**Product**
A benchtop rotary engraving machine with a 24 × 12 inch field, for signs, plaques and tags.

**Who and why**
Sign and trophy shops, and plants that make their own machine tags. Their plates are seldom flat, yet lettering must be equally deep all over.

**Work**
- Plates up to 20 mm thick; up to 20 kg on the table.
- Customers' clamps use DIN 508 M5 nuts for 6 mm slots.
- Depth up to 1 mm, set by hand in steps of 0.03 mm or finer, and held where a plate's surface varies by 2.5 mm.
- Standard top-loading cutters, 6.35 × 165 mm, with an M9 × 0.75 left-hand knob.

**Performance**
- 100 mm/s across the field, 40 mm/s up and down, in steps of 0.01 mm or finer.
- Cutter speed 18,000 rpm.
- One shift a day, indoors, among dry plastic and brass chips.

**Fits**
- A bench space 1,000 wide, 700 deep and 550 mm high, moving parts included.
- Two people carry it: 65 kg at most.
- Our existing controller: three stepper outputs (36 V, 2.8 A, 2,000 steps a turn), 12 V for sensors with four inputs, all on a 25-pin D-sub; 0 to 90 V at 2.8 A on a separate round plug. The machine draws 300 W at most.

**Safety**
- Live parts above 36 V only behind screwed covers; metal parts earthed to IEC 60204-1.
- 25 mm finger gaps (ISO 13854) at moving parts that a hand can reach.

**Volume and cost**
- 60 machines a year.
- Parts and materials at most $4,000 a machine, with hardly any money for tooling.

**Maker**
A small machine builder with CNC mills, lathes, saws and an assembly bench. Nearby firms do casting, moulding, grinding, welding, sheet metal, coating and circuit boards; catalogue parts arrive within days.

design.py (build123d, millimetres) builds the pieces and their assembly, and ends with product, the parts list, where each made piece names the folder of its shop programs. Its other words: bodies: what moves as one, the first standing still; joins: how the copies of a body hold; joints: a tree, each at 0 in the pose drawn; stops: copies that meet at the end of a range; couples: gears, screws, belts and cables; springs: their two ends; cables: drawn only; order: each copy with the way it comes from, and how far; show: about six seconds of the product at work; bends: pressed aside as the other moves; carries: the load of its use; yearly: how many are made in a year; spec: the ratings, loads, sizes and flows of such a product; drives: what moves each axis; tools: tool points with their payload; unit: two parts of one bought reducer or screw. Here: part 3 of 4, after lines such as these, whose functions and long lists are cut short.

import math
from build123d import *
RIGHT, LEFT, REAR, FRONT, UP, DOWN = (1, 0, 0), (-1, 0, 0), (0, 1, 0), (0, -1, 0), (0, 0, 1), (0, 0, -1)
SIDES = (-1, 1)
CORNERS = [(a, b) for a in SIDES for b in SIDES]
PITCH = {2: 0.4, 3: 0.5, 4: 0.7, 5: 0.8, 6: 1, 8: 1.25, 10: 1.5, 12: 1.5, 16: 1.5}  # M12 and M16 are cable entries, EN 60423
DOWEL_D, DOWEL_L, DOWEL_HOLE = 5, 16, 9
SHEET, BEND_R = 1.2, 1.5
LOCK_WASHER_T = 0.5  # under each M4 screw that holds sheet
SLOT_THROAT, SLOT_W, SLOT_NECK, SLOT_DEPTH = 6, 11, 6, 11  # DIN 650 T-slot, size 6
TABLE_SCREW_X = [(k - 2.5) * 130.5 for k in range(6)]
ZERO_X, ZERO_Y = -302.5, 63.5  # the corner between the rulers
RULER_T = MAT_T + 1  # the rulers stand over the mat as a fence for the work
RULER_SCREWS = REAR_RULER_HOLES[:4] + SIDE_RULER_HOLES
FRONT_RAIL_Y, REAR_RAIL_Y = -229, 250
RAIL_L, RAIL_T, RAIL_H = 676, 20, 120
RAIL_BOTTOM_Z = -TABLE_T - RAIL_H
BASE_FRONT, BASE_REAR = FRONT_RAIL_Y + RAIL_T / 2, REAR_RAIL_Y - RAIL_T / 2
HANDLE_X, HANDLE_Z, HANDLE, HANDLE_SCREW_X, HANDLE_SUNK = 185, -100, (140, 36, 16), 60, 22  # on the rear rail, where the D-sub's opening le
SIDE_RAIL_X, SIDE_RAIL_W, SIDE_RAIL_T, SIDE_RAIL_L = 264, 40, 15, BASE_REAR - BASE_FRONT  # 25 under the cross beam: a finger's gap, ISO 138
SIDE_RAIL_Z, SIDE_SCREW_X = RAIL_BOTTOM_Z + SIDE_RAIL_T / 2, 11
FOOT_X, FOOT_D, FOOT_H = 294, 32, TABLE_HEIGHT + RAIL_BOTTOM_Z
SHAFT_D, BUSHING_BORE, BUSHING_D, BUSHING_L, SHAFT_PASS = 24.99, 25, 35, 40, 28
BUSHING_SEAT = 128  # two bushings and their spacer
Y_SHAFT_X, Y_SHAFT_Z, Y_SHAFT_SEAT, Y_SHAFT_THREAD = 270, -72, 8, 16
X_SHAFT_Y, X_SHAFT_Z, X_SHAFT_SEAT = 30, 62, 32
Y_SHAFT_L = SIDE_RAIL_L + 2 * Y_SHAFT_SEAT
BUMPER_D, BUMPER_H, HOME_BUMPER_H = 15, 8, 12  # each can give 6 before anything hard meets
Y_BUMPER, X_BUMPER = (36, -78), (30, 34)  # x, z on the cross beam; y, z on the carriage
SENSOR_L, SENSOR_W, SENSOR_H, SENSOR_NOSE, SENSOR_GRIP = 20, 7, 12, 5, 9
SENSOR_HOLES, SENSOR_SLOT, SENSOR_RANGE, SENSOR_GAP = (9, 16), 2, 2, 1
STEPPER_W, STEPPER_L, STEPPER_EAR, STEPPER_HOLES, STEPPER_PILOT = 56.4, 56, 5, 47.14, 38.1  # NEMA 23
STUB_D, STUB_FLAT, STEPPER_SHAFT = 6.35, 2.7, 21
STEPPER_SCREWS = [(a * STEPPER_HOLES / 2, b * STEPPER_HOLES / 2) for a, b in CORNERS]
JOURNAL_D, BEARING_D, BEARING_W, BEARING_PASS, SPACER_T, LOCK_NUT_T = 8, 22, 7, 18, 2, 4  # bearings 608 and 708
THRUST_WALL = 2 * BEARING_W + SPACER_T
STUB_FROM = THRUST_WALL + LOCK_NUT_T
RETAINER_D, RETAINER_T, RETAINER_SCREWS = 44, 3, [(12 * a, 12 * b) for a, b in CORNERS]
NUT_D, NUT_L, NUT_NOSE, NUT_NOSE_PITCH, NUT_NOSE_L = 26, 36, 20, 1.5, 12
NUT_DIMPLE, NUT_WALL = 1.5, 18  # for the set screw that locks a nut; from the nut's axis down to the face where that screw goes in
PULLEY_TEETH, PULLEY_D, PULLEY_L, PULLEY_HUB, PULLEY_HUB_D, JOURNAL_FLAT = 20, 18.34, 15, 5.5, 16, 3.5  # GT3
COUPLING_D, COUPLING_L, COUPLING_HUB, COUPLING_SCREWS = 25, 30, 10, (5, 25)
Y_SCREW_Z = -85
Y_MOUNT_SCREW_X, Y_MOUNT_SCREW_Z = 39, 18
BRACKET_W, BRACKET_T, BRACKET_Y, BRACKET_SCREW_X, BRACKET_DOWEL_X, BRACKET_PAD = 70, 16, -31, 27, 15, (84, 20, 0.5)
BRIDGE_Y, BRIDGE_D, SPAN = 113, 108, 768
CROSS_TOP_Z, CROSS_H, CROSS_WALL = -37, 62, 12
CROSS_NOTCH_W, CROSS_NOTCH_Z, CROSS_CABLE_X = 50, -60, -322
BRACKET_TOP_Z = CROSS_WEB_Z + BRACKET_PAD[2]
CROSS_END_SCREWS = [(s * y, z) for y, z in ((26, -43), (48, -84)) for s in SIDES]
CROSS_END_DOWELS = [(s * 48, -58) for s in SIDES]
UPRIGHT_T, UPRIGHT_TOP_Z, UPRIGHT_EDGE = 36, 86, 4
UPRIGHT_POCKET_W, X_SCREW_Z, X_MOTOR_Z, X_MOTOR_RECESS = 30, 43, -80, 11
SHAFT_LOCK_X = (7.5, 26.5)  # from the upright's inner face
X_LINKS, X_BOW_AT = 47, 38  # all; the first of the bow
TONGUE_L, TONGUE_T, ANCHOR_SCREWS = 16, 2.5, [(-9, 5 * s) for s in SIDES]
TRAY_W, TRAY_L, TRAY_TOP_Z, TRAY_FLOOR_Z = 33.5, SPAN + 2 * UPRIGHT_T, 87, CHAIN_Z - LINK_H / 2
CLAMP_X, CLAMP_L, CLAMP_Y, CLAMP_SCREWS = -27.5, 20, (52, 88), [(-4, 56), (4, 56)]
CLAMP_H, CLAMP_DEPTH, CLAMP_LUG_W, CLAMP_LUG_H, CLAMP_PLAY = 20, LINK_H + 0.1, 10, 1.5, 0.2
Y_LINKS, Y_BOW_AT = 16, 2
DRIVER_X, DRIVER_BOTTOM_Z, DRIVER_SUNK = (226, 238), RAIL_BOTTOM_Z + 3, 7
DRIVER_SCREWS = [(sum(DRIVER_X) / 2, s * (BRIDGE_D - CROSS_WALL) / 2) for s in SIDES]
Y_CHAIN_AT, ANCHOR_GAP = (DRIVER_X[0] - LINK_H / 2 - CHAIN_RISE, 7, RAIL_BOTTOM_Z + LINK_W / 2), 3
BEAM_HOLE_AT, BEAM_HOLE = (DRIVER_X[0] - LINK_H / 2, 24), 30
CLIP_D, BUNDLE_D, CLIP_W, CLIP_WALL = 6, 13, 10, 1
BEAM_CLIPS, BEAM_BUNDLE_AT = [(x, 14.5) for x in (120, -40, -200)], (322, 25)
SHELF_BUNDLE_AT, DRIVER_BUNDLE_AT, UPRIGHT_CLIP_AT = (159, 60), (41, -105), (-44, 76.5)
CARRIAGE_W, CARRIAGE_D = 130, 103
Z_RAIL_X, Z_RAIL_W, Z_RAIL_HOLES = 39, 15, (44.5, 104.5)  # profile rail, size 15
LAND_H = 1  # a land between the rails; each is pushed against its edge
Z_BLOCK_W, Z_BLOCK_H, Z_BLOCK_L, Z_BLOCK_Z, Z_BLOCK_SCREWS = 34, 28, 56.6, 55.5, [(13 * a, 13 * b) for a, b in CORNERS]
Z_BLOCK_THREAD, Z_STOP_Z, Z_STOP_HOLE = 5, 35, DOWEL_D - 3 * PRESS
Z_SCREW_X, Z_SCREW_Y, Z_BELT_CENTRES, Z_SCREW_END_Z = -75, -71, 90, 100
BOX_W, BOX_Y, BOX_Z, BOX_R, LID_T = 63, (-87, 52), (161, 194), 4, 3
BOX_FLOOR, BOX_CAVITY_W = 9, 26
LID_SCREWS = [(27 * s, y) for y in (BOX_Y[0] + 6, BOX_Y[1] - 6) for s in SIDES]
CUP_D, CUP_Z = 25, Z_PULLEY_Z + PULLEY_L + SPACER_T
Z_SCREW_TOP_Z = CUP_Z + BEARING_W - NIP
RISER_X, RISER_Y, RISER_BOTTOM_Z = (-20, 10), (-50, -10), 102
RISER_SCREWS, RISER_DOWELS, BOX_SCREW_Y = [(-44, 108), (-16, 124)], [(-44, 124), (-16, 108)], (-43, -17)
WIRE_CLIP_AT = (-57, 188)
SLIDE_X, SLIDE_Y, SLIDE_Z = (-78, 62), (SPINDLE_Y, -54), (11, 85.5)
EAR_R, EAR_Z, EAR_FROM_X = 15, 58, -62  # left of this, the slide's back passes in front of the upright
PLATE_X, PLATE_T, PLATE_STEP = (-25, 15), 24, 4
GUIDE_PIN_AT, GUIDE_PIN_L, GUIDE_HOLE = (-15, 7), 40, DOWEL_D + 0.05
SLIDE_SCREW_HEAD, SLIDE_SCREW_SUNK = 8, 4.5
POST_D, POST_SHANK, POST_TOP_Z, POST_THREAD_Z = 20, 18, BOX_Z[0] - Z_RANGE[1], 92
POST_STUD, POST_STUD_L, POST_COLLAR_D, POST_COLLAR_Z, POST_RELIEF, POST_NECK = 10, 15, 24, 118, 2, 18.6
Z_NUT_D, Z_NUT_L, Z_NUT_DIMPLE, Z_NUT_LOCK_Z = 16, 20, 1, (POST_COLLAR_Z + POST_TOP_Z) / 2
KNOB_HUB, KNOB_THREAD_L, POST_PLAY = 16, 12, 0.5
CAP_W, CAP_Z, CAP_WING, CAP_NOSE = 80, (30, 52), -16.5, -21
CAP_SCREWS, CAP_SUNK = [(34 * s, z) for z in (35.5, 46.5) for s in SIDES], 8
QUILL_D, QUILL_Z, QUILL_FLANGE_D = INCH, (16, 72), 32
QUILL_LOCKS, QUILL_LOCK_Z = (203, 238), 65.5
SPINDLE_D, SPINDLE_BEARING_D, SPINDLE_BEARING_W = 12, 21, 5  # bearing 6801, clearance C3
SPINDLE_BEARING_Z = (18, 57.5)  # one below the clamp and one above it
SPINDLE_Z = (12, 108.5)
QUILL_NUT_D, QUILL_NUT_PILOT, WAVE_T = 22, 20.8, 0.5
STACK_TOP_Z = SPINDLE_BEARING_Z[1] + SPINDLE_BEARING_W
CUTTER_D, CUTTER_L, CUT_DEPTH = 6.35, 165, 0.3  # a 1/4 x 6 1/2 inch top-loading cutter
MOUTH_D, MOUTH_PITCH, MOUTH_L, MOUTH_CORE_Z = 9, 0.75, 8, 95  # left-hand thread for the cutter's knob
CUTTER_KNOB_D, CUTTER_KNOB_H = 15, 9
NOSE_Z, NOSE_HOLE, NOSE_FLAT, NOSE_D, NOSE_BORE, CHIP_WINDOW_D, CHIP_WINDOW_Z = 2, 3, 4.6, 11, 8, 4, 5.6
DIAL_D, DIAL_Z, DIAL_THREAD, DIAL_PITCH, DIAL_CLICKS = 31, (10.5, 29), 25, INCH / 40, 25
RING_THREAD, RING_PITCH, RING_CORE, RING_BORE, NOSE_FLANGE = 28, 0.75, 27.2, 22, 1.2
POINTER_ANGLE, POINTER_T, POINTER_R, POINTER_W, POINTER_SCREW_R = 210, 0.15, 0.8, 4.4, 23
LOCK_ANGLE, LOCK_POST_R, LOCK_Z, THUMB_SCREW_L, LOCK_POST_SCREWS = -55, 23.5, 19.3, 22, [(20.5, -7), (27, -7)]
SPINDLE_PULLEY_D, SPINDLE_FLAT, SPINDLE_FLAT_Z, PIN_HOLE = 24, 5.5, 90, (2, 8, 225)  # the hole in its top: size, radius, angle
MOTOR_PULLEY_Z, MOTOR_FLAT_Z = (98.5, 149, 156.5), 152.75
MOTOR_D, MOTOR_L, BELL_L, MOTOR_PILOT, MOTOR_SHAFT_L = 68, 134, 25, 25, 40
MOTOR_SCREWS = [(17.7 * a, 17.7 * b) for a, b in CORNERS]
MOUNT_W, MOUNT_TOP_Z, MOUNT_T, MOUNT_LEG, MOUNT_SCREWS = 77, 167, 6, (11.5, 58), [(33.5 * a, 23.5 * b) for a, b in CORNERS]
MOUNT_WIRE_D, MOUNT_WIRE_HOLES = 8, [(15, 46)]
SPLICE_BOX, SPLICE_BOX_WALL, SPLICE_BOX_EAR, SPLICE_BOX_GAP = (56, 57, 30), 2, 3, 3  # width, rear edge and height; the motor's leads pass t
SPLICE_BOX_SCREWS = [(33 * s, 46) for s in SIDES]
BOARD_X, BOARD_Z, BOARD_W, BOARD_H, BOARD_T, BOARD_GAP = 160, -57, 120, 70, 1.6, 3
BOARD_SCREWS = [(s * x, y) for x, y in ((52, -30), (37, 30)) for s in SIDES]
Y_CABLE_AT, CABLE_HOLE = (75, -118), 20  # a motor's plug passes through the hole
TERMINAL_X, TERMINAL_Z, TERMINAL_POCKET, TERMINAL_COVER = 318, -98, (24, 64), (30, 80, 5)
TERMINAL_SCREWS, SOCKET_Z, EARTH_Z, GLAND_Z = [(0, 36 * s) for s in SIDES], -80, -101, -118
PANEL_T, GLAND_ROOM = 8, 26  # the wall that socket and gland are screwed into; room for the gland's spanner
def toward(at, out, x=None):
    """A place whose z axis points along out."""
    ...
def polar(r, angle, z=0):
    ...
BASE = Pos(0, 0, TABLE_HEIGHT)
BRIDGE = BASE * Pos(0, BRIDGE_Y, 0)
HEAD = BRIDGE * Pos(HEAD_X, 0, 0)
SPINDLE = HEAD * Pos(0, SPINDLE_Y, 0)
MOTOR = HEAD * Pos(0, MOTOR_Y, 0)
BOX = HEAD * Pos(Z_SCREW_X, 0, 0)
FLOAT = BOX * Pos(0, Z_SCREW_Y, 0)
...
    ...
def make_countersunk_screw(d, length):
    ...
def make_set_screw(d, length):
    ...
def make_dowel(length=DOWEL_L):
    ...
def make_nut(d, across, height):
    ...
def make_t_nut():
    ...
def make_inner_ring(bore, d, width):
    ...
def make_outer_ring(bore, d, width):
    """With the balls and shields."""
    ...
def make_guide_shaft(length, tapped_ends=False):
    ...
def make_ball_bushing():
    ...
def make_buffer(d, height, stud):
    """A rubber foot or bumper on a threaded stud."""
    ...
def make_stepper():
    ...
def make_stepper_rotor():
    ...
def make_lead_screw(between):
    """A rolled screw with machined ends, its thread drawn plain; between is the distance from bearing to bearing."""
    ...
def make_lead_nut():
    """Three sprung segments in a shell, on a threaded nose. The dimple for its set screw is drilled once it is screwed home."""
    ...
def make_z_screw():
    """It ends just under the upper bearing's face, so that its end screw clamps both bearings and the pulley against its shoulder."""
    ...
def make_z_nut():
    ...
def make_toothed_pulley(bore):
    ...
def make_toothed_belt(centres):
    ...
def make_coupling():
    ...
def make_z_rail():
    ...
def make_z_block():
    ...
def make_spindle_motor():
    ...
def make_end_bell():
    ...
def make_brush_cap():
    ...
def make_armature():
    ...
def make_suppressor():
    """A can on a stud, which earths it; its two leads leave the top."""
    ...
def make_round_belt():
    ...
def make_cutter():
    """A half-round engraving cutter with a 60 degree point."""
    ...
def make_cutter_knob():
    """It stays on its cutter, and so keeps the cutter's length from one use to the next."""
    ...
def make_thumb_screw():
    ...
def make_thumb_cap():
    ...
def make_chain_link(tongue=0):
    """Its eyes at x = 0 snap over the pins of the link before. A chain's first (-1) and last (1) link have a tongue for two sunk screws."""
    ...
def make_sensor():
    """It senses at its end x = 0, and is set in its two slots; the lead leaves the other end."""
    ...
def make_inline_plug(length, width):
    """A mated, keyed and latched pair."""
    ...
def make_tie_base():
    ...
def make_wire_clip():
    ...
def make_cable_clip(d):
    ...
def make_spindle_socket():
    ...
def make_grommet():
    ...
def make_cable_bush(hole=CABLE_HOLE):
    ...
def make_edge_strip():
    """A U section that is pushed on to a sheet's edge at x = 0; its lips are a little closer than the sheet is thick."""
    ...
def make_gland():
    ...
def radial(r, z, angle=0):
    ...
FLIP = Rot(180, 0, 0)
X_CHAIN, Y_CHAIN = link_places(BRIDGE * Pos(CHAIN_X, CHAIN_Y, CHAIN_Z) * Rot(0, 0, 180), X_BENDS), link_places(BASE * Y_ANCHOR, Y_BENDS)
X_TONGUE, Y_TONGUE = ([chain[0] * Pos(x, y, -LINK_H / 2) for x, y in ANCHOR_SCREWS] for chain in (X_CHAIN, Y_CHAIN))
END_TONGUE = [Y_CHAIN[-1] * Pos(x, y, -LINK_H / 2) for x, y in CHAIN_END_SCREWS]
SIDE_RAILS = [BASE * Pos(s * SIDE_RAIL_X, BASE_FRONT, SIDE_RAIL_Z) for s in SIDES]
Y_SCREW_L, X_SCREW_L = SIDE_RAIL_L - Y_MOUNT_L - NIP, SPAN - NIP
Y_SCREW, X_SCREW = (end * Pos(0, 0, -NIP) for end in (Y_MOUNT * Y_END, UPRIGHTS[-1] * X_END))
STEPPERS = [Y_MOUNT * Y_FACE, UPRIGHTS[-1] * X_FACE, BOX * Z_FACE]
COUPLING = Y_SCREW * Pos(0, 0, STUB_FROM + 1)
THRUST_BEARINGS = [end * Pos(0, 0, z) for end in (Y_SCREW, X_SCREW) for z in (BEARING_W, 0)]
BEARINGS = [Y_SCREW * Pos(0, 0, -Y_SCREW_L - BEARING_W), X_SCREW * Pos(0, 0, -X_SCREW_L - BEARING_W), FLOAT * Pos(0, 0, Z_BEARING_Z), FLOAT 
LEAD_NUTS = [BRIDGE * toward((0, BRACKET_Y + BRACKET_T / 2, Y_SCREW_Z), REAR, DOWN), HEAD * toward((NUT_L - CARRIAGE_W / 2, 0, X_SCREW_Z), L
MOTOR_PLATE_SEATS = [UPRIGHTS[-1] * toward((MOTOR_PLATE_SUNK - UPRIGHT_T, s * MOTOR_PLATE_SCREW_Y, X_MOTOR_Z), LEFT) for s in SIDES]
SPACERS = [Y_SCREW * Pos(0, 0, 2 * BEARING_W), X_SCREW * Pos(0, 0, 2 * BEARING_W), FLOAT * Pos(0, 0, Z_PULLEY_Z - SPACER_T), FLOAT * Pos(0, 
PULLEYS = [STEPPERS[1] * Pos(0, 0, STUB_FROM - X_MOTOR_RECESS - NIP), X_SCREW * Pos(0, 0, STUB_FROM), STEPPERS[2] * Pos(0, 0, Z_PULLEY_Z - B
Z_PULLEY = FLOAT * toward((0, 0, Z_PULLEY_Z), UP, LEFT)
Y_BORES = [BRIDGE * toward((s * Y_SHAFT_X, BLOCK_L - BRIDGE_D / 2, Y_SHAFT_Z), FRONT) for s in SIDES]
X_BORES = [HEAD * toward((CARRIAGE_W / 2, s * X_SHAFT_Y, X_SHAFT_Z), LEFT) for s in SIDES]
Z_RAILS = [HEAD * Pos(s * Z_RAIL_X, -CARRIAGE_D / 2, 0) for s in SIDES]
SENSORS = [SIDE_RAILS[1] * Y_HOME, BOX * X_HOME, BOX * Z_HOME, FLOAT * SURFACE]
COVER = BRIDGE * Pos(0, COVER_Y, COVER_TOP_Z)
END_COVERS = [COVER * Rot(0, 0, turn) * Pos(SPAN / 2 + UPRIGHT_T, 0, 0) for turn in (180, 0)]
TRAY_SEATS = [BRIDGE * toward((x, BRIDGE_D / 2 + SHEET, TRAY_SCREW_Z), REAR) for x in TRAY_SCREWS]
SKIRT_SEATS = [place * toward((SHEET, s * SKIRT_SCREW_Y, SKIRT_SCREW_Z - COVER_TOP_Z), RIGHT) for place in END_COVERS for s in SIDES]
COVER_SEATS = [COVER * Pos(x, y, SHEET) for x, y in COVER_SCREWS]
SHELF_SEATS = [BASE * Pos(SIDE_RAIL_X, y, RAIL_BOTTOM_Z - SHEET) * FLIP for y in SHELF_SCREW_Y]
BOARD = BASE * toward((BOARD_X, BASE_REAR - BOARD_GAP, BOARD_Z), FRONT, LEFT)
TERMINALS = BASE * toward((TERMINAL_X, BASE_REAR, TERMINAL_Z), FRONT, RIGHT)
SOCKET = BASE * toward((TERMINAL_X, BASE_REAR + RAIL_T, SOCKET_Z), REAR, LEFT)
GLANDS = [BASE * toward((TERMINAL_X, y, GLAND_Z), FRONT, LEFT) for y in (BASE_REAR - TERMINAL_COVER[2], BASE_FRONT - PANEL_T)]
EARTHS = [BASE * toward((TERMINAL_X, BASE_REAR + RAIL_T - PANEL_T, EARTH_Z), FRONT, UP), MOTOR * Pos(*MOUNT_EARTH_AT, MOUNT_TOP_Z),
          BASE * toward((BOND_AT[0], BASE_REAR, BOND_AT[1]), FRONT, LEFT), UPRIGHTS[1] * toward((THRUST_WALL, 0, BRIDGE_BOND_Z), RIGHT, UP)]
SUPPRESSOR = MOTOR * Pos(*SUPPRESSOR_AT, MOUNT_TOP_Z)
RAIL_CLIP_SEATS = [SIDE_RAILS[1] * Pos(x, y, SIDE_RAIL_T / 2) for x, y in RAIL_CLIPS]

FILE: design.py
CLIP_SEATS = [*[BRIDGE * toward((x, y, CROSS_TOP_Z), UP, REAR) for x, y in BEAM_CLIPS], UPRIGHTS[1] * toward((UPRIGHT_T, *UPRIGHT_CLIP_AT), RIGHT, UP)]
CLIPS = [place * Pos(0, 0, 2 * CLIP_WALL) * FLIP for place in RAIL_CLIP_SEATS] + CLIP_SEATS
BUNDLES = [BASE * toward((*SHELF_BUNDLE_AT, RAIL_BOTTOM_Z), UP, LEFT), BRIDGE * toward((DRIVER_X[0], *DRIVER_BUNDLE_AT), LEFT, FRONT),
           BRIDGE * toward((*BEAM_BUNDLE_AT, CROSS_TOP_Z), UP, REAR)]
LID_Z = BOX_Z[1] + LID_T
MOTOR_PLUG, HOME_PLUG, LIMIT_PLUG = (HEAD * Pos(x, y, LID_Z) * Rot(0, 0, turn) for x, y, turn in ((-49, -17, -28), (-102, 2, -49), (-97, -27, -28)))

if __name__ == "__main__":
    bearing, spindle_bearing = (JOURNAL_D, BEARING_D, BEARING_W), (SPINDLE_D, SPINDLE_BEARING_D, SPINDLE_BEARING_W)
    side_rail, retainer, block = make_side_rail(), make_bearing_retainer(), make_bushing_block()
    y_shaft, x_shaft = make_guide_shaft(Y_SHAFT_L, tapped_ends=True), make_guide_shaft(SPAN + 2 * X_SHAFT_SEAT - 1)
    end_cover, bushing, bushing_spacer, lead_nut = make_end_cover(), make_ball_bushing(), make_bushing_spacer(), make_lead_nut()
    stepper, rotor, pulley, sensor = make_stepper(), make_stepper_rotor(), make_toothed_pulley(STUB_D), make_sensor()
    link, anchor, clip, bundle_clip, gland = make_chain_link(), make_chain_link(-1), make_cable_clip(CLIP_D), make_cable_clip(BUNDLE_D), make_gland()
    z_rail, z_block, t_nut, brush_cap, toothed_washer = make_z_rail(), make_z_block(), make_t_nut(), make_brush_cap(), make_tube(4.3, 8, LOCK_WASHER_T)
    foot, bumper, home_bumper = make_buffer(FOOT_D, FOOT_H, 8), make_buffer(BUMPER_D, BUMPER_H, 4), make_buffer(BUMPER_D, HOME_BUMPER_H, 4)
    outer_ring, inner_ring, spacer, board_spacer = make_outer_ring(*bearing), make_inner_ring(*bearing), make_tube(8.1, 12, SPACER_T), make_tube(3.2, 6, BOARD_GAP)
    dowel = Pos(0, 0, -DOWEL_L / 2) * make_dowel()
    cap = {size: make_cap_screw(*size) for size in ((2, 5), (3, 6), (3, 10), (3, 16), (3, 25), (4, 12), (4, 16), (4, 40), (5, 12), (5, 16), (5, 20), (5, 40), (6, 25), (6, 35), (8, 25))}
    button = {size: make_button_screw(*size) for size in ((3, 6), (3, 8), (4, 6), (4, 8), (4, 10), (5, 10))}
    grub = {size: make_set_screw(*size) for size in ((3, 4), (4, 5), (4, 8), (5, 8))}
    table_screw, anchor_screw = make_countersunk_screw(6, 30), make_countersunk_screw(3, 10)
    shaft_locks = [UPRIGHTS[s] * Pos(s * x, b * X_SHAFT_Y, X_SHAFT_Z + SHAFT_D / 2) for s, b in CORNERS for x in reversed(SHAFT_LOCK_X)]

    assembly = Compound(children=[
        BASE * Pos(0, REAR_RAIL_Y, 0) * make_rear_rail(),  # Rear rail-1
        BASE * Pos(0, FRONT_RAIL_Y, 0) * make_front_rail(),  # Front rail-1
        *[place * side_rail for place in SIDE_RAILS],  # Side rail
        *[place * toward((s * SIDE_SCREW_X, y, 0), out) * cap[6, 25] for y, out in ((SIDE_RAIL_L + RAIL_T - 6.5, REAR), (6.5 - RAIL_T, FRONT)) for place in SIDE_RAILS for s in SIDES],  # Frame screw
        *[BASE * Pos(s * FOOT_X, y, RAIL_BOTTOM_Z) * FLIP * foot for y in (REAR_RAIL_Y, FRONT_RAIL_Y) for s in SIDES],  # Foot
        BASE * make_chain_shelf(),  # Chain shelf-1
        *[place * Pos(0, 0, LOCK_WASHER_T) * button[4, 8] for place in SHELF_SEATS],  # Shelf screw
        *[BASE * toward((s * Y_SHAFT_X, BASE_FRONT - Y_SHAFT_SEAT, Y_SHAFT_Z), REAR) * y_shaft for s in SIDES],  # Y shaft
        *[BASE * toward((s * Y_SHAFT_X, y, Y_SHAFT_Z), out) * cap[8, 25] for y, out in ((BASE_REAR + RAIL_T, REAR), (BASE_FRONT - RAIL_T, FRONT)) for s in SIDES],  # Shaft bolt
        BASE * make_table(),  # Table-1
        *[BASE * Pos(x, y, 0) * table_screw for y in (FRONT_RAIL_Y, REAR_RAIL_Y) for x in TABLE_SCREW_X],  # Table screw
        BASE * Pos(ZERO_X, ZERO_Y, 0) * make_mat(),  # Mat-1
        BASE * Pos(ZERO_X, ZERO_Y, 0) * make_rear_ruler(),  # Rear ruler-1
        BASE * Pos(ZERO_X, ZERO_Y, 0) * make_side_ruler(),  # Side ruler-1
        *[BASE * Pos(x, y, -SLOT_NECK) * t_nut for x, y in RULER_SCREWS],  # Slot nut
        *[BASE * Pos(x, y, RULER_T) * button[5, 10] for x, y in RULER_SCREWS],  # Ruler screw
        BOARD * make_junction_board(),  # Junction board-1
        *[BOARD * Pos(x, y, -BOARD_GAP) * board_spacer for x, y in BOARD_SCREWS],  # Board spacer
        *[BOARD * Pos(x, y, BOARD_T) * cap[3, 10] for x, y in BOARD_SCREWS],  # Board screw
        SOCKET * make_spindle_socket(),  # Spindle socket-1
        BASE * Pos(HANDLE_X, BASE_REAR + RAIL_T, HANDLE_Z) * make_handle(),  # Handle-1
        *[BASE * toward((HANDLE_X + s * HANDLE_SCREW_X, BASE_REAR + RAIL_T + HANDLE[1] - HANDLE_SUNK, HANDLE_Z), REAR) * cap[6, 25] for s in SIDES],  # Handle screw
        TERMINALS * make_terminal_cover(),  # Terminal cover-1
        *[TERMINALS * Pos(x, y, TERMINAL_COVER[2]) * cap[3, 10] for x, y in TERMINAL_SCREWS],  # Terminal cover screw
        *[place * gland for place in GLANDS],  # Gland
        *[place * make_tube(4.3, 9, 0.8) for place in EARTHS],  # Earth terminal
        *[place * Pos(0, 0, 0.8) * button[4, 6] for place in EARTHS],  # Earth screw
        BASE * toward((Y_CABLE_AT[0], BASE_REAR + RAIL_T, Y_CABLE_AT[1]), REAR) * make_cable_bush(),  # Cable bush-1
        BRIDGE * Pos(CROSS_CABLE_X, 0, CROSS_TOP_Z) * make_cable_bush(),  # Cable bush-2
        BRIDGE * Pos(*BEAM_HOLE_AT, CROSS_TOP_Z) * make_cable_bush(BEAM_HOLE),  # Beam bush-1
        *[place * clip for place in CLIPS],  # Cable clip
        *[place * bundle_clip for place in BUNDLES],  # Bundle clip
        *[place * Pos(0, 0, 2 * CLIP_WALL) * button[4, 8] for place in RAIL_CLIP_SEATS + CLIP_SEATS + BUNDLES],  # Clip screw
        BUNDLES[0] * FLIP * Pos(0, 0, SHEET) * make_nut(4, 7, 3.2),  # Clip nut-1
        Y_MOUNT * make_y_motor_mount(),  # Y motor mount-1
        *[Y_MOUNT * toward((a * Y_MOUNT_SCREW_X, RAIL_T - 6.5, b * Y_MOUNT_SCREW_Z), REAR) * cap[6, 25] for a, b in CORNERS],  # Y mount screw
        *[Y_MOUNT * toward((s * Y_MOUNT_SCREW_X, 0, 0), REAR) * dowel for s in SIDES],  # Y mount dowel
        Y_SCREW * make_lead_screw(Y_SCREW_L),  # Y lead screw-1
        X_SCREW * make_lead_screw(X_SCREW_L),  # X lead screw-1
        FLOAT * make_z_screw(),  # Z lead screw-1
        FLOAT * Pos(0, 0, CUP_Z + BEARING_W) * make_tube(4.3, 12, 1),  # Z end washer-1
        FLOAT * Pos(0, 0, CUP_Z + BEARING_W + 1) * button[4, 8],  # Z end screw-1
        LEAD_NUTS[0] * lead_nut,  # Y lead nut-1
        LEAD_NUTS[1] * lead_nut,  # X lead nut-1

        *[place * radial(NUT_NOSE / 2 - NUT_DIMPLE + 8, -NUT_NOSE_L / 2) * grub[4, 8] for place in LEAD_NUTS],  # Nut screw
        FLOAT * Pos(0, 0, POST_TOP_Z) * make_z_nut(),  # Z lead nut-1
        FLOAT * radial(Z_NUT_D / 2 - Z_NUT_DIMPLE + 4, Z_NUT_LOCK_Z) * grub[3, 4],  # Z nut screw-1
        *[place * outer_ring for place in THRUST_BEARINGS],  # Thrust bearing outer ring
        *[place * inner_ring for place in THRUST_BEARINGS],  # Thrust bearing inner ring
        *[place * outer_ring for place in BEARINGS],  # Bearing outer ring
        *[place * inner_ring for place in BEARINGS],  # Bearing inner ring
        *[place * spacer for place in SPACERS],  # Spacer ring
        *[end * Pos(0, 0, THRUST_WALL) * make_nut(JOURNAL_D, 13, LOCK_NUT_T) for end in (Y_SCREW, X_SCREW)],  # Lock nut
        *[end * FLIP * retainer for end in (Y_SCREW, X_SCREW)],  # Bearing retainer
        *[end * FLIP * Pos(x, y, RETAINER_T) * button[4, 10] for end in (Y_SCREW, X_SCREW) for x, y in RETAINER_SCREWS],  # Retainer screw
        *[place * stepper for place in STEPPERS],  # Stepper
        *[place * rotor for place in STEPPERS],  # Stepper rotor
        *[place * FLIP * Pos(x, y, STEPPER_EAR) * cap[4, 12] for place in STEPPERS for x, y in STEPPER_SCREWS],  # Stepper screw
        STEPPERS[1] * make_x_motor_plate(),  # X motor plate-1
        *[place * make_tube(5.3, 10, 1) for place in MOTOR_PLATE_SEATS],  # Motor plate washer
        *[place * Pos(0, 0, 1) * cap[5, 16] for place in MOTOR_PLATE_SEATS],  # Motor plate screw
        COUPLING * make_coupling(),  # Coupling-1
        *[COUPLING * radial(STUB_FLAT + 8, z) * grub[4, 8] for z in COUPLING_SCREWS],  # Coupling screw
        *[place * pulley for place in PULLEYS],  # Toothed pulley
        Z_PULLEY * make_toothed_pulley(JOURNAL_D),  # Z screw pulley-1
        *[place * radial(flat + 4, PULLEY_HUB / 2) * grub[3, 4] for place, flat in zip([*PULLEYS, Z_PULLEY], [STUB_FLAT] * 3 + [JOURNAL_FLAT])],  # Pulley screw
        PULLEYS[0] * Rot(0, 0, 180) * make_toothed_belt(X_SCREW_Z - X_MOTOR_Z),  # X belt-1
        Z_PULLEY * Rot(0, 0, -90) * make_toothed_belt(Z_BELT_CENTRES),  # Z belt-1
        *[place * sensor for place in SENSORS[:3]],  # Home sensor
        SENSORS[3] * sensor,  # Surface sensor-1
        *[place * Pos(x, 0, SENSOR_GRIP) * cap[3, 16] for place in SENSORS for x in SENSOR_HOLES],  # Sensor screw
        BRIDGE * make_cross_beam(),  # Cross beam-1
        *[place * block for place in Y_BORES],  # Bushing block
        *[place * Pos(0, 0, z) * bushing for bores in (Y_BORES, X_BORES) for z in (BUSHING_SEAT - BUSHING_L, 0) for place in bores],  # Ball bushing
        *[place * Pos(0, 0, BUSHING_L) * bushing_spacer for place in Y_BORES + X_BORES],  # Bushing spacer
        BRIDGE * Pos(0, BRACKET_Y, Y_SCREW_Z) * make_nut_bracket(),  # Nut bracket-1
        *[BRIDGE * Pos(s * BRACKET_SCREW_X, BRACKET_Y, CROSS_TOP_Z - 5.5) * cap[5, 16] for s in SIDES],  # Bracket screw
        *[BRIDGE * Pos(s * BRACKET_DOWEL_X, BRACKET_Y, BRACKET_TOP_Z) * dowel for s in SIDES],  # Bracket dowel
        BRIDGE * toward((Y_BUMPER[0], -BRIDGE_D / 2, Y_BUMPER[1]), FRONT) * bumper,  # Bumper-1
        BRIDGE * toward((Y_BUMPER[0], BRIDGE_D / 2, Y_BUMPER[1]), REAR) * home_bumper,  # Home bumper-1
        BRIDGE * make_chain_driver(),  # Chain driver-1
        *[BRIDGE * Pos(x, y, DRIVER_BOTTOM_Z + DRIVER_SUNK) * FLIP * cap[4, 40] for x, y in DRIVER_SCREWS],  # Driver screw
        UPRIGHTS[-1] * make_left_upright(),  # Left upright-1
        UPRIGHTS[1] * make_right_upright(),  # Right upright-1
        *[UPRIGHTS[s] * toward((s * (UPRIGHT_T - 12), y, z), (s, 0, 0)) * cap[6, 35] for s in SIDES for y, z in CROSS_END_SCREWS],  # Upright screw
        *[UPRIGHTS[s] * toward((0, y, z), RIGHT) * dowel for s in SIDES for y, z in CROSS_END_DOWELS],  # Upright dowel
        *[UPRIGHTS[-1] * toward((-X_SHAFT_SEAT, s * X_SHAFT_Y, X_SHAFT_Z), RIGHT) * x_shaft for s in SIDES],  # X shaft
        shaft_locks[0] * Pos(0, 0, 16) * cap[5, 16],  # Home target screw-1
        *[place * Pos(0, 0, 8) * grub[5, 8] for place in shaft_locks[1:]],  # Shaft set screw
        COVER * Pos(0, 0, -SHEET) * make_bridge_beam(),  # Bridge beam-1
        *[COVER * Pos(x, y, -SHEET - 5.5) * cap[5, 12] for x, y in BEAM_SCREWS],  # Beam screw
        COVER * FLIP * make_bridge_cover(),  # Bridge cover-1
        *[place * end_cover for place in END_COVERS],  # End cover
        *[place * Pos(0, 0, LOCK_WASHER_T) * button[4, 10] for place in COVER_SEATS],  # Cover screw
        *[place * Pos(0, 0, LOCK_WASHER_T) * button[4, 8] for place in SKIRT_SEATS],  # Skirt screw
        BRIDGE * Pos(0, TRAY_Y, TRAY_Z) * make_chain_tray(),  # Chain tray-1
        BRIDGE * Pos(TRAY_L / 2, TRAY_Y, TRAY_Z + SHEET / 2) * make_edge_strip(),  # Edge strip-1
        *[place * Pos(0, 0, LOCK_WASHER_T) * button[4, 8] for place in TRAY_SEATS],  # Tray screw
        *[place * toothed_washer for place in SKIRT_SEATS + TRAY_SEATS + COVER_SEATS + SHELF_SEATS],  # Toothed washer
        *[chain[0] * anchor for chain in (X_CHAIN, Y_CHAIN)],  # Chain anchor
        Y_CHAIN[-1] * make_chain_link(1),  # Chain end-1
        *[place * Pos(0, 0, TONGUE_T) * anchor_screw for place in X_TONGUE + Y_TONGUE + END_TONGUE],  # Anchor screw
        *[place * FLIP * make_tube(3.2, 6, ANCHOR_GAP) for place in Y_TONGUE],  # Anchor spacer
        *[place * FLIP * Pos(0, 0, gap + SHEET) * make_nut(3, 5.5, 2.4) for tongue, gap in ((X_TONGUE, 0), (Y_TONGUE, ANCHOR_GAP)) for place in tongue],  # Anchor nut
        *[place * link for place in X_CHAIN[1:] + Y_CHAIN[1:-1]],  # Chain link
        HEAD * make_carriage(),  # Carriage-1
        HEAD * toward((CARRIAGE_W / 2, *X_BUMPER), RIGHT) * bumper,  # Bumper-2
        HEAD * toward((-CARRIAGE_W / 2, *X_BUMPER), LEFT) * home_bumper,  # Home bumper-2
        *[place * z_rail for place in Z_RAILS],  # Z rail
        *[place * toward((0, 5.3 - Z_RAIL_W, z), FRONT) * cap[4, 16] for place in Z_RAILS for z in Z_RAIL_HOLES],  # Z rail screw
        *[place * Pos(0, 0, Z_BLOCK_Z) * z_block for place in Z_RAILS],  # Z block
        HEAD * toward((0, -CARRIAGE_D / 2 - LAND_H, Z_STOP_Z), FRONT) * dowel,  # Z stop pin-1
        BOX * make_riser(),  # Riser-1
        *[BOX * toward((RISER_X[0], y, z), LEFT) * cap[5, 40] for y, z in RISER_SCREWS],  # Riser screw
        *[BOX * toward((RISER_X[1], y, z), LEFT) * dowel for y, z in RISER_DOWELS],  # Riser dowel
        BOX * make_belt_box(),  # Belt box-1
        *[BOX * Pos(0, y, BOX_Z[0] + BOX_FLOOR) * cap[5, 20] for y in BOX_SCREW_Y],  # Box screw
        BOX * Pos(0, sum(BOX_SCREW_Y) / 2, BOX_Z[0]) * dowel,  # Box dowel-1
        BOX * Pos(0, 0, BOX_Z[1]) * make_box_lid(),  # Box lid-1
        FLOAT * Pos(0, 0, CUP_Z) * make_bearing_cup(),  # Bearing cup-1
        *[BOX * Pos(x, y, LID_Z) * button[3, 8] for x, y in LID_SCREWS],  # Lid screw
        BOX * toward((2, BOX_Y[0], sum(BOX_Z) / 2), FRONT, RIGHT) * make_tie_base(),  # Tie base-1
        BOX * toward((-BOX_W / 2, *WIRE_CLIP_AT), LEFT, REAR) * make_wire_clip(),  # Wire clip-1
        MOTOR_PLUG * make_inline_plug(28, 16),  # Motor plug-1
        HOME_PLUG * make_inline_plug(28, 10),  # X home plug-1
        LIMIT_PLUG * make_inline_plug(38, 7),  # Z home plug-1
        MOTOR * make_motor_mount(),  # Motor mount-1
        MOTOR * Pos(*MOUNT_WIRE_HOLES[0], MOUNT_TOP_Z) * make_grommet(),  # Grommet-1
        SUPPRESSOR * make_suppressor(),  # Suppressor-1
        MOTOR * Pos(0, 0, MOUNT_TOP_Z) * make_splice_box(),  # Splice box-1
        *[MOTOR * Pos(x, y, MOUNT_TOP_Z + SPLICE_BOX_EAR) * button[3, 8] for x, y in SPLICE_BOX_SCREWS],  # Splice box screw
        *[MOTOR * Pos(x, y, MOUNT_TOP_Z - 4.5) * cap[4, 40] for x, y in MOUNT_SCREWS],  # Mount screw
        MOTOR * Pos(0, 0, MOUNT_TOP_Z) * make_spindle_motor(),  # Spindle motor-1
        MOTOR * Pos(0, 0, MOUNT_TOP_Z + MOTOR_L - BELL_L) * make_end_bell(),  # End bell-1
        *[MOTOR * radial(MOTOR_D / 2 + 2.5, MOUNT_TOP_Z + MOTOR_L - BELL_L / 2 - 1, angle) * brush_cap for angle in (0, 180)],  # Brush cap
        MOTOR * Pos(0, 0, MOUNT_TOP_Z) * Rot(0, 0, -90) * make_armature(),  # Armature-1
        *[MOTOR * Pos(x, y, MOUNT_TOP_Z - MOUNT_T) * FLIP * cap[4, 12] for x, y in MOTOR_SCREWS],  # Motor screw
        MOTOR * Rot(0, 0, -90) * make_motor_pulley(),  # Motor pulley-1
        MOTOR * radial(JOURNAL_FLAT + 8, MOTOR_FLAT_Z, -90) * grub[4, 8],  # Motor pulley screw-1
        HEAD * Pos(CLAMP_X, 0, MOUNT_TOP_Z - MOUNT_T) * make_chain_clamp(),  # Chain clamp-1
        *[HEAD * Pos(CLAMP_X + x, y, MOUNT_TOP_Z - MOUNT_T - CLAMP_H) * FLIP * cap[3, 25] for x, y in CLAMP_SCREWS],  # Clamp screw
        HEAD * make_z_slide(),  # Z slide-1
        *[HEAD * toward((s * Z_RAIL_X + x, SLIDE_Y[0] + SLIDE_SCREW_SUNK, Z_BLOCK_Z + z), FRONT) * button[4, 8] for s in SIDES for x, z in Z_BLOCK_SCREWS],  # Slide screw
        FLOAT * make_float_post(),  # Float post-1
        FLOAT * make_driven_plate(),  # Driven plate-1
        FLOAT * Pos(*GUIDE_PIN_AT, SLIDE_Z[1] - 0.5) * FLIP * make_dowel(GUIDE_PIN_L),  # Guide pin-1
        FLOAT * Pos(0, 0, SLIDE_Z[1]) * make_float_spring(),  # Float spring-1
        FLOAT * make_tension_knob(),  # Tension knob-1
        SPINDLE * make_spindle_cap(),  # Spindle cap-1
        *[SPINDLE * toward((x, CAP_WING + CAP_SUNK, z), FRONT) * cap[4, 16] for x, z in CAP_SCREWS],  # Cap screw
        SPINDLE * make_quill(),  # Quill-1
        SPINDLE * make_quill_nut(),  # Quill nut-1
        *[SPINDLE * radial(QUILL_NUT_PILOT / 2 + 6, QUILL_LOCK_Z, angle) * cap[3, 6] for angle in QUILL_LOCKS],  # Quill screw
        *[SPINDLE * Pos(0, 0, z) * make_outer_ring(*spindle_bearing) for z in SPINDLE_BEARING_Z],  # Spindle bearing outer ring
        *[SPINDLE * Pos(0, 0, z) * make_inner_ring(*spindle_bearing) for z in SPINDLE_BEARING_Z],  # Spindle bearing inner ring
        SPINDLE * Pos(0, 0, STACK_TOP_Z) * make_tube(17, QUILL_NUT_PILOT, WAVE_T),  # Wave washer-1
        SPINDLE * make_spindle_shaft(),  # Spindle shaft-1
        SPINDLE * Pos(0, 0, SPINDLE_BEARING_Z[0] + SPINDLE_BEARING_W) * make_spindle_spacer(),  # Spindle spacer-1
        SPINDLE * Pos(0, 0, SPINDLE_BEARING_Z[0] + SPINDLE_BEARING_W) * make_quill_spacer(),  # Quill spacer-1
        SPINDLE * make_spindle_pulley(),  # Spindle pulley-1
        SPINDLE * radial(SPINDLE_FLAT + 5, SPINDLE_FLAT_Z) * grub[4, 5],  # Spindle pulley screw-1
        SPINDLE * make_round_belt(),  # Round belt-1
        SPINDLE * Pos(0, 0, NOSE_Z - CUT_DEPTH) * make_cutter(),  # Cutter-1
        SPINDLE * Pos(0, 0, SPINDLE_Z[1]) * make_cutter_knob(),  # Cutter knob-1
        SPINDLE * radial(CUTTER_D / 2 + 4, SPINDLE_Z[1] + CUTTER_KNOB_H / 2) * grub[3, 4],  # Cutter screw-1
        SPINDLE * make_depth_dial(),  # Depth dial-1
        SPINDLE * make_nose_cone(),  # Nose cone-1
        SPINDLE * make_nose_ring(),  # Nose ring-1
        SPINDLE * Rot(0, 0, POINTER_ANGLE) * make_pointer(),  # Pointer-1
        SPINDLE * Pos(polar(POINTER_SCREW_R, POINTER_ANGLE, CAP_Z[0] - POINTER_T)) * FLIP * cap[2, 5],  # Pointer screw-1
        SPINDLE * make_lock_post(),  # Lock post-1
        *[SPINDLE * Pos(x, y, CAP_Z[0] - 4) * FLIP * cap[3, 10] for x, y in LOCK_POST_SCREWS],  # Lock post screw
        SPINDLE * radial(DIAL_D / 2 + THUMB_SCREW_L, LOCK_Z, LOCK_ANGLE) * make_thumb_screw(),  # Thumb screw-1
        SPINDLE * radial(DIAL_D / 2 + THUMB_SCREW_L, LOCK_Z, LOCK_ANGLE) * make_thumb_cap(),  # Thumb cap-1
    ])


# ---- The product


def each(name, *numbers):
    """Copies by number: each("Pin", 3) are the first three, each("Pin", 4, 6) the next three."""
    first, last = (1, *numbers)[-2:]
    return [f"{name}-{k}" for k in range(first, last + 1)]


def point(place, *at):
    return [round(v, 3) for v in (place * Pos(*at)).position]


def made(material, finish, *names):
    return {name: {"folder": name.lower().replace(" ", "_"), "material": material, "finish": finish} for name in names}


def standard(size, *names, finish="blackened steel"):
    return {name: {"bought": size, "finish": finish} for name in names}


def bought(what, material, finish, grams, **more):
    return {"bought": what, "material": material, "finish": finish, "grams": grams, **more}


def thread(male, d, start, end, pitch=None):
    """start and end are points, or heights on the piece's axis."""
    start, end = (p if isinstance(p, tuple) else (0, 0, p) for p in (start, end))
    return {"male": male, "d": d, "pitch": pitch or PITCH[d], "from": start, "to": end}


ALUMINIUM, STEEL, BEARING_STEEL, STAINLESS = "aluminium 6061-T6", "steel C45", "bearing steel 100Cr6", "stainless steel 303"
BLACK, DARK, GREY = "#2e2c29 anodised aluminium", "#55534e anodised aluminium", "#b3b1ab paint"
STEPPER = "hybrid stepper motor NEMA 23 x 56, 1.26 N m, 2.8 A, 36 V"
DC_MOTOR = "brushed DC motor 90 V 200 W 9000 rpm"
CABLE_CHAIN = "cable chain 24.5 x 15, pitch 19"
PROXIMITY = "inductive proximity sensor 12 V 0.1 W, NPN, flush, factor 1: 2 mm on any metal"
THRUST_PAIR = "angular-contact ball bearing 708, 8 x 22 x 7, sealed, matched in pairs with a light preload"
THUMB = "thumb screw M4 x 22 with a knurled cap"
X_SET, Y_SET, Z_SET = (f"lead screw {size} with anti-backlash nut and machined ends" for size in ("12.7 x 10 x 812", "12.7 x 10 x 444", "9.5 x 5 x 95"))
JOURNAL_THREAD = [thread(True, JOURNAL_D, THRUST_WALL - 1.5, STUB_FROM, 1)]
NOSE_THREAD = [thread(True, NUT_NOSE, 0, -NUT_NOSE_L, NUT_NOSE_PITCH)]
HUB_THREAD = [thread(False, 3, (PULLEY_HUB_D / 2, 0, PULLEY_HUB / 2), (STUB_FLAT, 0, PULLEY_HUB / 2))]

pieces = {
    **made(ALUMINIUM, DARK, "Table", "Box lid"),
    **made(ALUMINIUM, BLACK, "Rear rail", "Front rail", "Side rail", "Cross beam", "Left upright", "Right upright", "Carriage", "Riser", "Belt box",
           "Motor mount", "Chain clamp", "Z slide", "Driven plate", "Spindle cap"),
    **made(ALUMINIUM, "aluminium", "Y motor mount", "Bushing block", "Nut bracket", "Bridge beam", "Bushing spacer", "Bearing cup", "Motor pulley",
           "Spindle pulley", "Lock post", "X motor plate", "Chain driver", "Terminal cover", "Handle"),
    **made("aluminium 5052-H32", "aluminium", "Rear ruler", "Side ruler"),
    **made("steel DC01", GREY, "Bridge cover", "End cover", "Chain tray", "Chain shelf"),
    **made("mild steel S235", "zinc steel", "Bearing retainer"),
    **made(STAINLESS, "stainless steel", "Float post", "Quill", "Quill nut", "Spindle shaft", "Spindle spacer", "Quill spacer", "Depth dial", "Nose cone", "Nose ring"),
    **made("brass C360", "nickel", "Tension knob"),
    **made("spring steel", "steel", "Float spring"),
    **made("stainless spring steel 301", "stainless steel", "Pointer"),
    **made("rubber", "#c9cabf plastic", "Mat"),
    **made("PA6", "black plastic", "Splice box"),
    **made("FR4", "green plastic", "Junction board"),
    **standard("ISO4762 M2x5", "Pointer screw"),
    **standard("ISO4762 M3x6", "Quill screw", finish="stainless steel"),
    **standard("ISO4762 M3x10", "Board screw", "Lock post screw", "Terminal cover screw"),
    **standard("ISO4762 M3x16", "Sensor screw"),
    **standard("ISO4762 M3x25", "Clamp screw"),
    **standard("ISO7380 M4x8", "Slide screw", "Shelf screw", "Clip screw"),
    **standard("ISO4762 M4x12", "Stepper screw", "Motor screw"),
    **standard("ISO4762 M4x16", "Z rail screw", "Cap screw"),
    **standard("ISO4762 M4x40", "Mount screw", "Driver screw"),
    **standard("ISO4762 M5x12", "Beam screw"),
    **standard("ISO4762 M5x16", "Bracket screw", "Home target screw", "Motor plate screw"),
    **standard("ISO4762 M5x20", "Box screw"),
    **standard("ISO4762 M5x40", "Riser screw"),
    **standard("ISO4762 M6x25", "Frame screw", "Y mount screw", "Handle screw"),
    **standard("ISO4762 M6x35", "Upright screw"),
    **standard("ISO4762 M8x25", "Shaft bolt"),
    **standard("ISO10642 M6x30", "Table screw"),
    **standard("ISO10642 M3x10", "Anchor screw"),
    **standard("ISO4032 M3", "Anchor nut"),
    **standard("ISO4032 M4", "Clip nut"),
    **standard("ISO7089 M5", "Motor plate washer"),
    **standard("ISO7380 M4x6", "Earth screw", finish="stainless steel"),
    **standard("ISO7380 M3x8", "Lid screw", "Splice box screw"),
    **standard("ISO7380 M4x8", "Skirt screw", "Tray screw", "Z end screw", finish="stainless steel"),
    **standard("ISO7380 M4x10", "Retainer screw", "Cover screw", finish="stainless steel"),
    **standard("ISO7380 M5x10", "Ruler screw", finish="stainless steel"),
    **standard("ISO4026 M3x4", "Pulley screw", "Z nut screw", "Cutter screw"),
    **standard("ISO4026 M4x5", "Spindle pulley screw"),
    **standard("ISO4026 M4x8", "Coupling screw", "Motor pulley screw", "Nut screw"),
    **standard("ISO4026 M5x8", "Shaft set screw"),
    **standard("ISO4035 M8x1", "Lock nut", finish="zinc steel"),
    **standard("ISO2338 5x16", "Y mount dowel", "Bracket dowel", "Upright dowel", "Riser dowel", "Box dowel", finish="steel"),
    **standard("ISO2338 5x40", "Guide pin", finish="steel"),
    **standard("BEARING 608", "Bearing outer ring", "Bearing inner ring", finish="steel"),
    **standard("BEARING 6801", "Spindle bearing outer ring", "Spindle bearing inner ring", finish="steel"),
    **standard("GLAND M12", "Gland", finish="black plastic"),
    "Slot nut": bought("T-slot nut DIN 508, M5 for slot 6", STEEL, "blackened steel", 4, threads=[thread(False, 5, 4, -4)]),
    "Foot": bought("rubber foot 32 x 12 on an M8 stud", "rubber", "black rubber", 20, threads=[thread(True, 8, 0, -16)]),
    "Bumper": bought("rubber bumper 15 x 8 on an M4 stud", "rubber", "black rubber", 3, threads=[thread(True, 4, 0, -8)]),
    "Home bumper": bought("rubber bumper 15 x 12 on an M4 stud", "rubber", "black rubber", 4, threads=[thread(True, 4, 0, -8)]),
    "X shaft": bought("hardened and ground shaft 25 h6 x 831", "hardened shaft steel", "steel", 3200),
    "Y shaft": bought("hardened and ground shaft 25 h6 x 475, both ends tapped M8", "hardened shaft steel", "steel", 1815,
                      threads=[thread(False, 8, 0, Y_SHAFT_THREAD), thread(False, 8, Y_SHAFT_L, Y_SHAFT_L - Y_SHAFT_THREAD)]),
    "Thrust bearing outer ring": bought(THRUST_PAIR, BEARING_STEEL, "steel", 9),
    "Thrust bearing inner ring": bought(THRUST_PAIR, BEARING_STEEL, "steel", 3),
    "Toothed washer": bought("toothed lock washer DIN 6798 A 4.3", "spring steel", "zinc steel", 0.1),  # its teeth cut through the coat, for the earth; they are left out
    "Ball bushing": bought("linear ball bushing KH2540-PP, sealed", BEARING_STEEL, "steel", 66),
    "Spacer ring": bought("support washer 8 x 12 x 2", STEEL, "steel", 1),  # the Z screw's upper one is a pack of shims, picked for no end play
    "Z end washer": bought("large washer 4.3 x 12 x 1", "stainless steel 304", "stainless steel", 0.8),
    "Z stop pin": bought("hardened dowel pin 5 x 16, m6", BEARING_STEEL, "steel", 2.4),
    "Wave washer": bought("wave spring washer 17 x 21, 60 N at 0.5", "spring steel", "steel", 0.2, flexible=True),
    "Z rail": bought("profile rail HSR15, 107 long", BEARING_STEEL, "#5d5545 paint", 154),
    "Z block": bought("linear guide block HSR15R", BEARING_STEEL, "steel", 180,
                      threads=[thread(False, 4, (x, -Z_BLOCK_H, z), (x, Z_BLOCK_THREAD - Z_BLOCK_H, z)) for x, z in Z_BLOCK_SCREWS]),
    "Stepper": bought(STEPPER, STEEL, "black paint", 520),
    "Stepper rotor": bought(STEPPER, STEEL, "steel", 190),
    "X lead screw": bought(X_SET, STAINLESS, "stainless steel", 650, threads=JOURNAL_THREAD),
    "X lead nut": bought(X_SET, "acetal (POM)", "black plastic", 22, threads=NOSE_THREAD),
    "Y lead screw": bought(Y_SET, STAINLESS, "stainless steel", 345, threads=JOURNAL_THREAD),
    "Y lead nut": bought(Y_SET, "acetal (POM)", "black plastic", 22, threads=NOSE_THREAD),
    "Z lead screw": bought(Z_SET, STAINLESS, "stainless steel", 42, threads=[thread(False, 4, Z_SCREW_TOP_Z, Z_SCREW_TOP_Z - 9)]),
    "Z lead nut": bought(Z_SET, "acetal (POM)", "black plastic", 4, threads=[thread(True, Z_NUT_D, 0, -Z_NUT_L, 1)]),
    "Coupling": bought("slit beam coupling 25 x 30, bores 6.35", ALUMINIUM, "aluminium", 34,
                       threads=[thread(False, 4, (COUPLING_D / 2, 0, z), (STUB_FLAT, 0, z)) for z in COUPLING_SCREWS]),
    "Toothed pulley": bought("timing pulley GT3, 20 teeth, bore 6.35", ALUMINIUM, "aluminium", 9, threads=HUB_THREAD),
    "Z screw pulley": bought("timing pulley GT3, 20 teeth, bore 8", ALUMINIUM, "aluminium", 8, threads=HUB_THREAD),
    "X belt": bought("timing belt 306-GT3-6", "rubber", "black rubber", 4),
    "Z belt": bought("timing belt 240-GT3-6", "rubber", "black rubber", 3),
    "Round belt": bought("polyurethane round belt 3 x 300, stretched on", "TPU", "#8f8872 plastic", 3),
    "Spindle motor": bought(DC_MOTOR, STEEL, "black paint", 1150, threads=[thread(False, 4, (x, y, 0), (x, y, 8)) for x, y in MOTOR_SCREWS]),
    "End bell": bought(DC_MOTOR, "aluminium A380", "aluminium", 140),
    "Brush cap": bought(DC_MOTOR, "bakelite", "black plastic", 1),
    "Armature": bought(DC_MOTOR, STEEL, "steel", 700),
    "Suppressor": bought("interference suppression capacitor for brushes, 100 nF X2 + 2 x 2.2 nF Y2, 275 V, in a can with an M4 stud", "aluminium 3003-H14", "aluminium", 7,
                         threads=[thread(True, 4, 0, -MOUNT_T)]),
    "Cutter": bought("carbide-tipped engraving cutter 6.35 x 165, half round, 60 degrees", "tool steel O1", "steel", 39),
    "Cutter knob": bought("knob for 1/4 inch top-loading cutters, left-hand thread", "brass C360", "brass", 12,
                          threads=[thread(True, MOUTH_D, 0, 1.5 - MOUTH_L, MOUTH_PITCH),
                                   thread(False, 3, (CUTTER_KNOB_D / 2, 0, CUTTER_KNOB_H / 2), (CUTTER_D / 2, 0, CUTTER_KNOB_H / 2))]),
    "Thumb screw": bought(THUMB, STEEL, "blackened steel", 3, threads=[thread(True, 4, 0, -THUMB_SCREW_L)]),
    "Thumb cap": bought(THUMB, "acetal (POM)", "#d8282c plastic", 0.5),
    "Chain anchor": bought(CABLE_CHAIN, "PA6", "#38383a plastic", 2.5),
    "Chain end": bought(CABLE_CHAIN, "PA6", "#38383a plastic", 2.5),
    "Chain link": bought(CABLE_CHAIN, "PA6", "#38383a plastic", 2.5),
    "Home sensor": bought(PROXIMITY, "PBT-GF30", "black plastic", 3),
    "Surface sensor": bought(PROXIMITY, "PBT-GF30", "black plastic", 3),
    "Motor plug": bought("inline connector, 4 poles, 5 A", "PA6", "black plastic", 4),
    "X home plug": bought("inline connector, 4 poles, 1 A", "PA6", "black plastic", 2),
    "Z home plug": bought("inline connector, 3 poles, 1 A", "PA6", "white plastic", 2),
    "Tie base": bought("self-adhesive cable tie base 30 x 30", "PA6", "#e6e3cd plastic", 3),
    "Wire clip": bought("self-adhesive wire clip 10 x 6", "PA6", "#e6e3cd plastic", 0.4),
    "Cable clip": bought("nylon P-clip 6 mm, for an M4 screw", "PA6", "black plastic", 0.5),
    "Bundle clip": bought("nylon P-clip 13 mm, for an M4 screw", "PA6", "black plastic", 0.9),
    "Spindle socket": bought("circular power inlet socket M16, 2 poles and earth, 250 V 7 A", "brass C360", "nickel", 22, threads=[thread(True, 16, 0, -PANEL_T, 1.5)]),
    "Grommet": bought("push-in rubber grommet for an 8 mm hole", "rubber", "black rubber", 0.3),
    "Edge strip": bought("clip-on rubber edge strip, U 5 x 3.2, for 1.2 mm sheet, 27 long", "rubber", "black rubber", 0.4),
    "Cable bush": bought("slit push-in rubber grommet for a 20 mm hole", "rubber", "black rubber", 3),
    "Beam bush": bought("slit push-in rubber grommet for a 30 mm hole", "rubber", "black rubber", 5),
    "Anchor spacer": bought("nylon spacer 3.2 x 6 x 3", "PA6", "white plastic", 0.1),

    "Earth terminal": bought("earth ring terminal, 4 mm stud", "copper", "tin", 0.3),
    "Board spacer": bought("nylon spacer 3.2 x 6 x 3", "PA6", "white plastic", 0.1),
}
pieces["Pointer"]["flexible"] = True
pieces["Float post"]["threads"] = [thread(True, POST_D, POST_THREAD_Z, POST_COLLAR_Z - POST_RELIEF, 1), thread(True, POST_STUD, EAR_Z - POST_STUD_L, EAR_Z - 3)]
pieces["Driven plate"]["threads"] = [thread(False, POST_STUD, EAR_Z, EAR_Z - PLATE_T)]
pieces["Tension knob"]["threads"] = [thread(False, POST_D, POST_COLLAR_Z, POST_COLLAR_Z - KNOB_THREAD_L, 1)]
pieces["Quill"]["threads"] = [thread(True, DIAL_THREAD, QUILL_Z[0], CAP_Z[0] - 2, DIAL_PITCH), thread(False, QUILL_NUT_D, QUILL_Z[1], QUILL_Z[1] - 4.5, 1)]
pieces["Quill nut"]["threads"] = [thread(True, QUILL_NUT_D, QUILL_Z[1] + 2, QUILL_Z[1] - 4.4, 1)]
pieces["Depth dial"]["threads"] = [thread(False, DIAL_THREAD, *DIAL_Z, DIAL_PITCH), thread(True, RING_THREAD, DIAL_Z[0], DIAL_Z[0] + 5, RING_PITCH)]
pieces["Nose ring"]["threads"] = [thread(False, RING_THREAD, DIAL_Z[0] + 5.5, DIAL_Z[0], RING_PITCH)]


# Order of assembly. Set screws, lock and anchor nuts, the Z end screw and the float post's stud go in with threadlocker.
# Each Z rail is pushed against the carriage's land while its screws are tightened.
# A lead screw is turned through its nut, and a threaded piece on to its thread; both are given as straight moves
# The round belt goes under the motor pulley while the motor mount is still loose and can be lifted off the carriage.
# The belts are endless: a toothed one slides on together with its pulleys, the round one is stretched on; given as wound


def put(copies, way=None, travel=60):
    return {"put": [copies] if isinstance(copies, str) else copies, **({"from": way, "travel": travel} if way else {})}


def group(name, way, travel, *steps):
    return [{"group": name, "steps": list(steps)}, put("@" + name, way, travel)]


def rings(k, name="Bearing"):
    return [f"{name} outer ring-{k}", f"{name} inner ring-{k}"]


def stepper_steps(k, way):
    return [put([f"Stepper-{k}", f"Stepper rotor-{k}"], way, 100), put(each("Stepper screw", 4 * k - 3, 4 * k), way, 100)]


def sensor_steps(name, k, way):
    return [put(name, way), put(each("Sensor screw", 2 * k - 1, 2 * k), way)]


def thrust_steps(k, screw, inside, outside):
    return [put(rings(2 * k - 1, "Thrust bearing"), inside), put(rings(2 * k, "Thrust bearing"), inside), put(f"Bearing retainer-{k}", inside),
            put(each("Retainer screw", 4 * k - 3, 4 * k), inside), put(screw, inside), put(f"Spacer ring-{k}", outside), put(f"Lock nut-{k}", outside)]


def earth_steps(k, way):
    return [put(f"Earth terminal-{k}", way), put(f"Earth screw-{k}", way)]


def block_steps(k):
    return group(f"block {k}", REAR, 140, put(f"Bushing block-{k}"), put(f"Ball bushing-{k}", REAR, 140), put(f"Bushing spacer-{k}", REAR, 100), put(f"Ball bushing-{k + 2}", REAR))


cross_beam_steps = [
    put("Cross beam-1"), *block_steps(1), *block_steps(2),
    *group("y nut", DOWN, 70, put("Nut bracket-1"), put("Y lead nut-1", REAR), put("Nut screw-1", DOWN)),
    put(each("Bracket dowel", 2), UP), put(each("Bracket screw", 2), UP), put("Bumper-1", FRONT), put("Home bumper-1", REAR),
    put(each("Upright dowel", 2), LEFT), put(each("Upright dowel", 3, 4), RIGHT), put("Cable bush-2", UP), put("Beam bush-1", UP),
    put([*each("Cable clip", 3, 5), "Bundle clip-3"], UP), put([*each("Clip screw", 3, 5), "Clip screw-9"], UP),
    *group("chain driver", DOWN, 60, put("Chain driver-1"), put("Chain end-1", LEFT), put(each("Anchor screw", 5, 6), LEFT), put("Bundle clip-2", LEFT), put("Clip screw-8", LEFT)),
    put(each("Driver screw", 2), DOWN),
]
shelf_steps = group(
    "shelf", DOWN, 60, put("Chain shelf-1"), put(each("Anchor spacer", 2), RIGHT), put("Chain anchor-2", RIGHT), put(each("Anchor screw", 3, 4), RIGHT),
    put(each("Anchor nut", 3, 4), LEFT), put("Bundle clip-1", UP), put("Clip screw-7", UP), put("Clip nut-1", DOWN))
base_steps = [
    put("Rear rail-1"), put(each("Foot", 2), DOWN),
    put(each("Board spacer", 4), FRONT), put("Junction board-1", FRONT), put(each("Board screw", 4), FRONT),
    put("Spindle socket-1", REAR), put("Cable bush-1", REAR), put("Handle-1", REAR), put(each("Handle screw", 2), REAR), *earth_steps(1, FRONT), *earth_steps(3, FRONT),
    put("Terminal cover-1", FRONT), put(each("Terminal cover screw", 2), FRONT), put("Gland-1", FRONT),
    *group("y drive", FRONT, 100, put("Y motor mount-1"), *thrust_steps(1, "Y lead screw-1", FRONT, REAR), put("Coupling-1", REAR),
           *stepper_steps(1, REAR), put(each("Coupling screw", 2), DOWN), put(each("Y mount dowel", 2), REAR, 80)),
    put(each("Y mount screw", 4), REAR, 80), put("Side rail-1", FRONT),
    *group("right side", FRONT, 60, put("Side rail-2"), *sensor_steps("Home sensor-1", 1, UP), put(each("Cable clip", 2), UP), put(each("Clip screw", 2), UP),
           *shelf_steps, put(each("Toothed washer", 13, 16), DOWN), put(each("Shelf screw", 4), DOWN)),
    put(each("Frame screw", 4), REAR), put(each("Y shaft", 2), FRONT), put(each("Shaft bolt", 2), REAR),
    *group("cross beam", FRONT, 450, *cross_beam_steps),
    *group("front rail", FRONT, 60, put("Front rail-1"), put(rings(1), REAR), put("Gland-2", FRONT), put(each("Foot", 3, 4), DOWN)),
    put(each("Frame screw", 5, 8), FRONT), put(each("Shaft bolt", 3, 4), FRONT),
    *[{"put": [name], "in_place": "opened"} for name in each("Chain link", X_LINKS, X_LINKS + Y_LINKS - 3)],
    put("Table-1", UP), put(each("Table screw", 12), UP),
    put(each("Slot nut", 4), REAR, 220), *[put(f"Slot nut-{k}", FRONT, 350) for k in (7, 6, 5)],
    put("Rear ruler-1", UP), put("Side ruler-1", UP), put(each("Ruler screw", 7), UP), put("Mat-1", UP),
]
left_upright_steps = [
    *group("left upright", LEFT, 800, put("Left upright-1"), *thrust_steps(2, "X lead screw-1", RIGHT, LEFT),
           *group("x motor", RIGHT, 60, put("X motor plate-1"), *stepper_steps(2, RIGHT), put("Toothed pulley-1", LEFT), put("Pulley screw-1", DOWN)),
           put(each("Motor plate washer", 2), LEFT), put(each("Motor plate screw", 2), LEFT),
           put("Toothed pulley-2", LEFT), put("Pulley screw-2", REAR), {"put": ["X belt-1"], "in_place": "wound"}),
    put(each("Upright screw", 4), LEFT), put(each("X shaft", 2), RIGHT, 850),
]
carriage_steps = group(
    "carriage", RIGHT, 800, put("Carriage-1"),
    put(each("Ball bushing", 5, 6), RIGHT, 150), put(each("Bushing spacer", 3, 4), RIGHT, 120), put(each("Ball bushing", 7, 8), RIGHT),
    put("X lead nut-1", LEFT), put("Nut screw-2", DOWN), put("Home bumper-2", LEFT), put("Bumper-2", RIGHT), put(each("Riser dowel", 2), LEFT), put("Z stop pin-1", FRONT),
    put(each("Z rail", 2), FRONT), put(each("Z rail screw", 4), FRONT), put(each("Z block", 2), UP, 130))
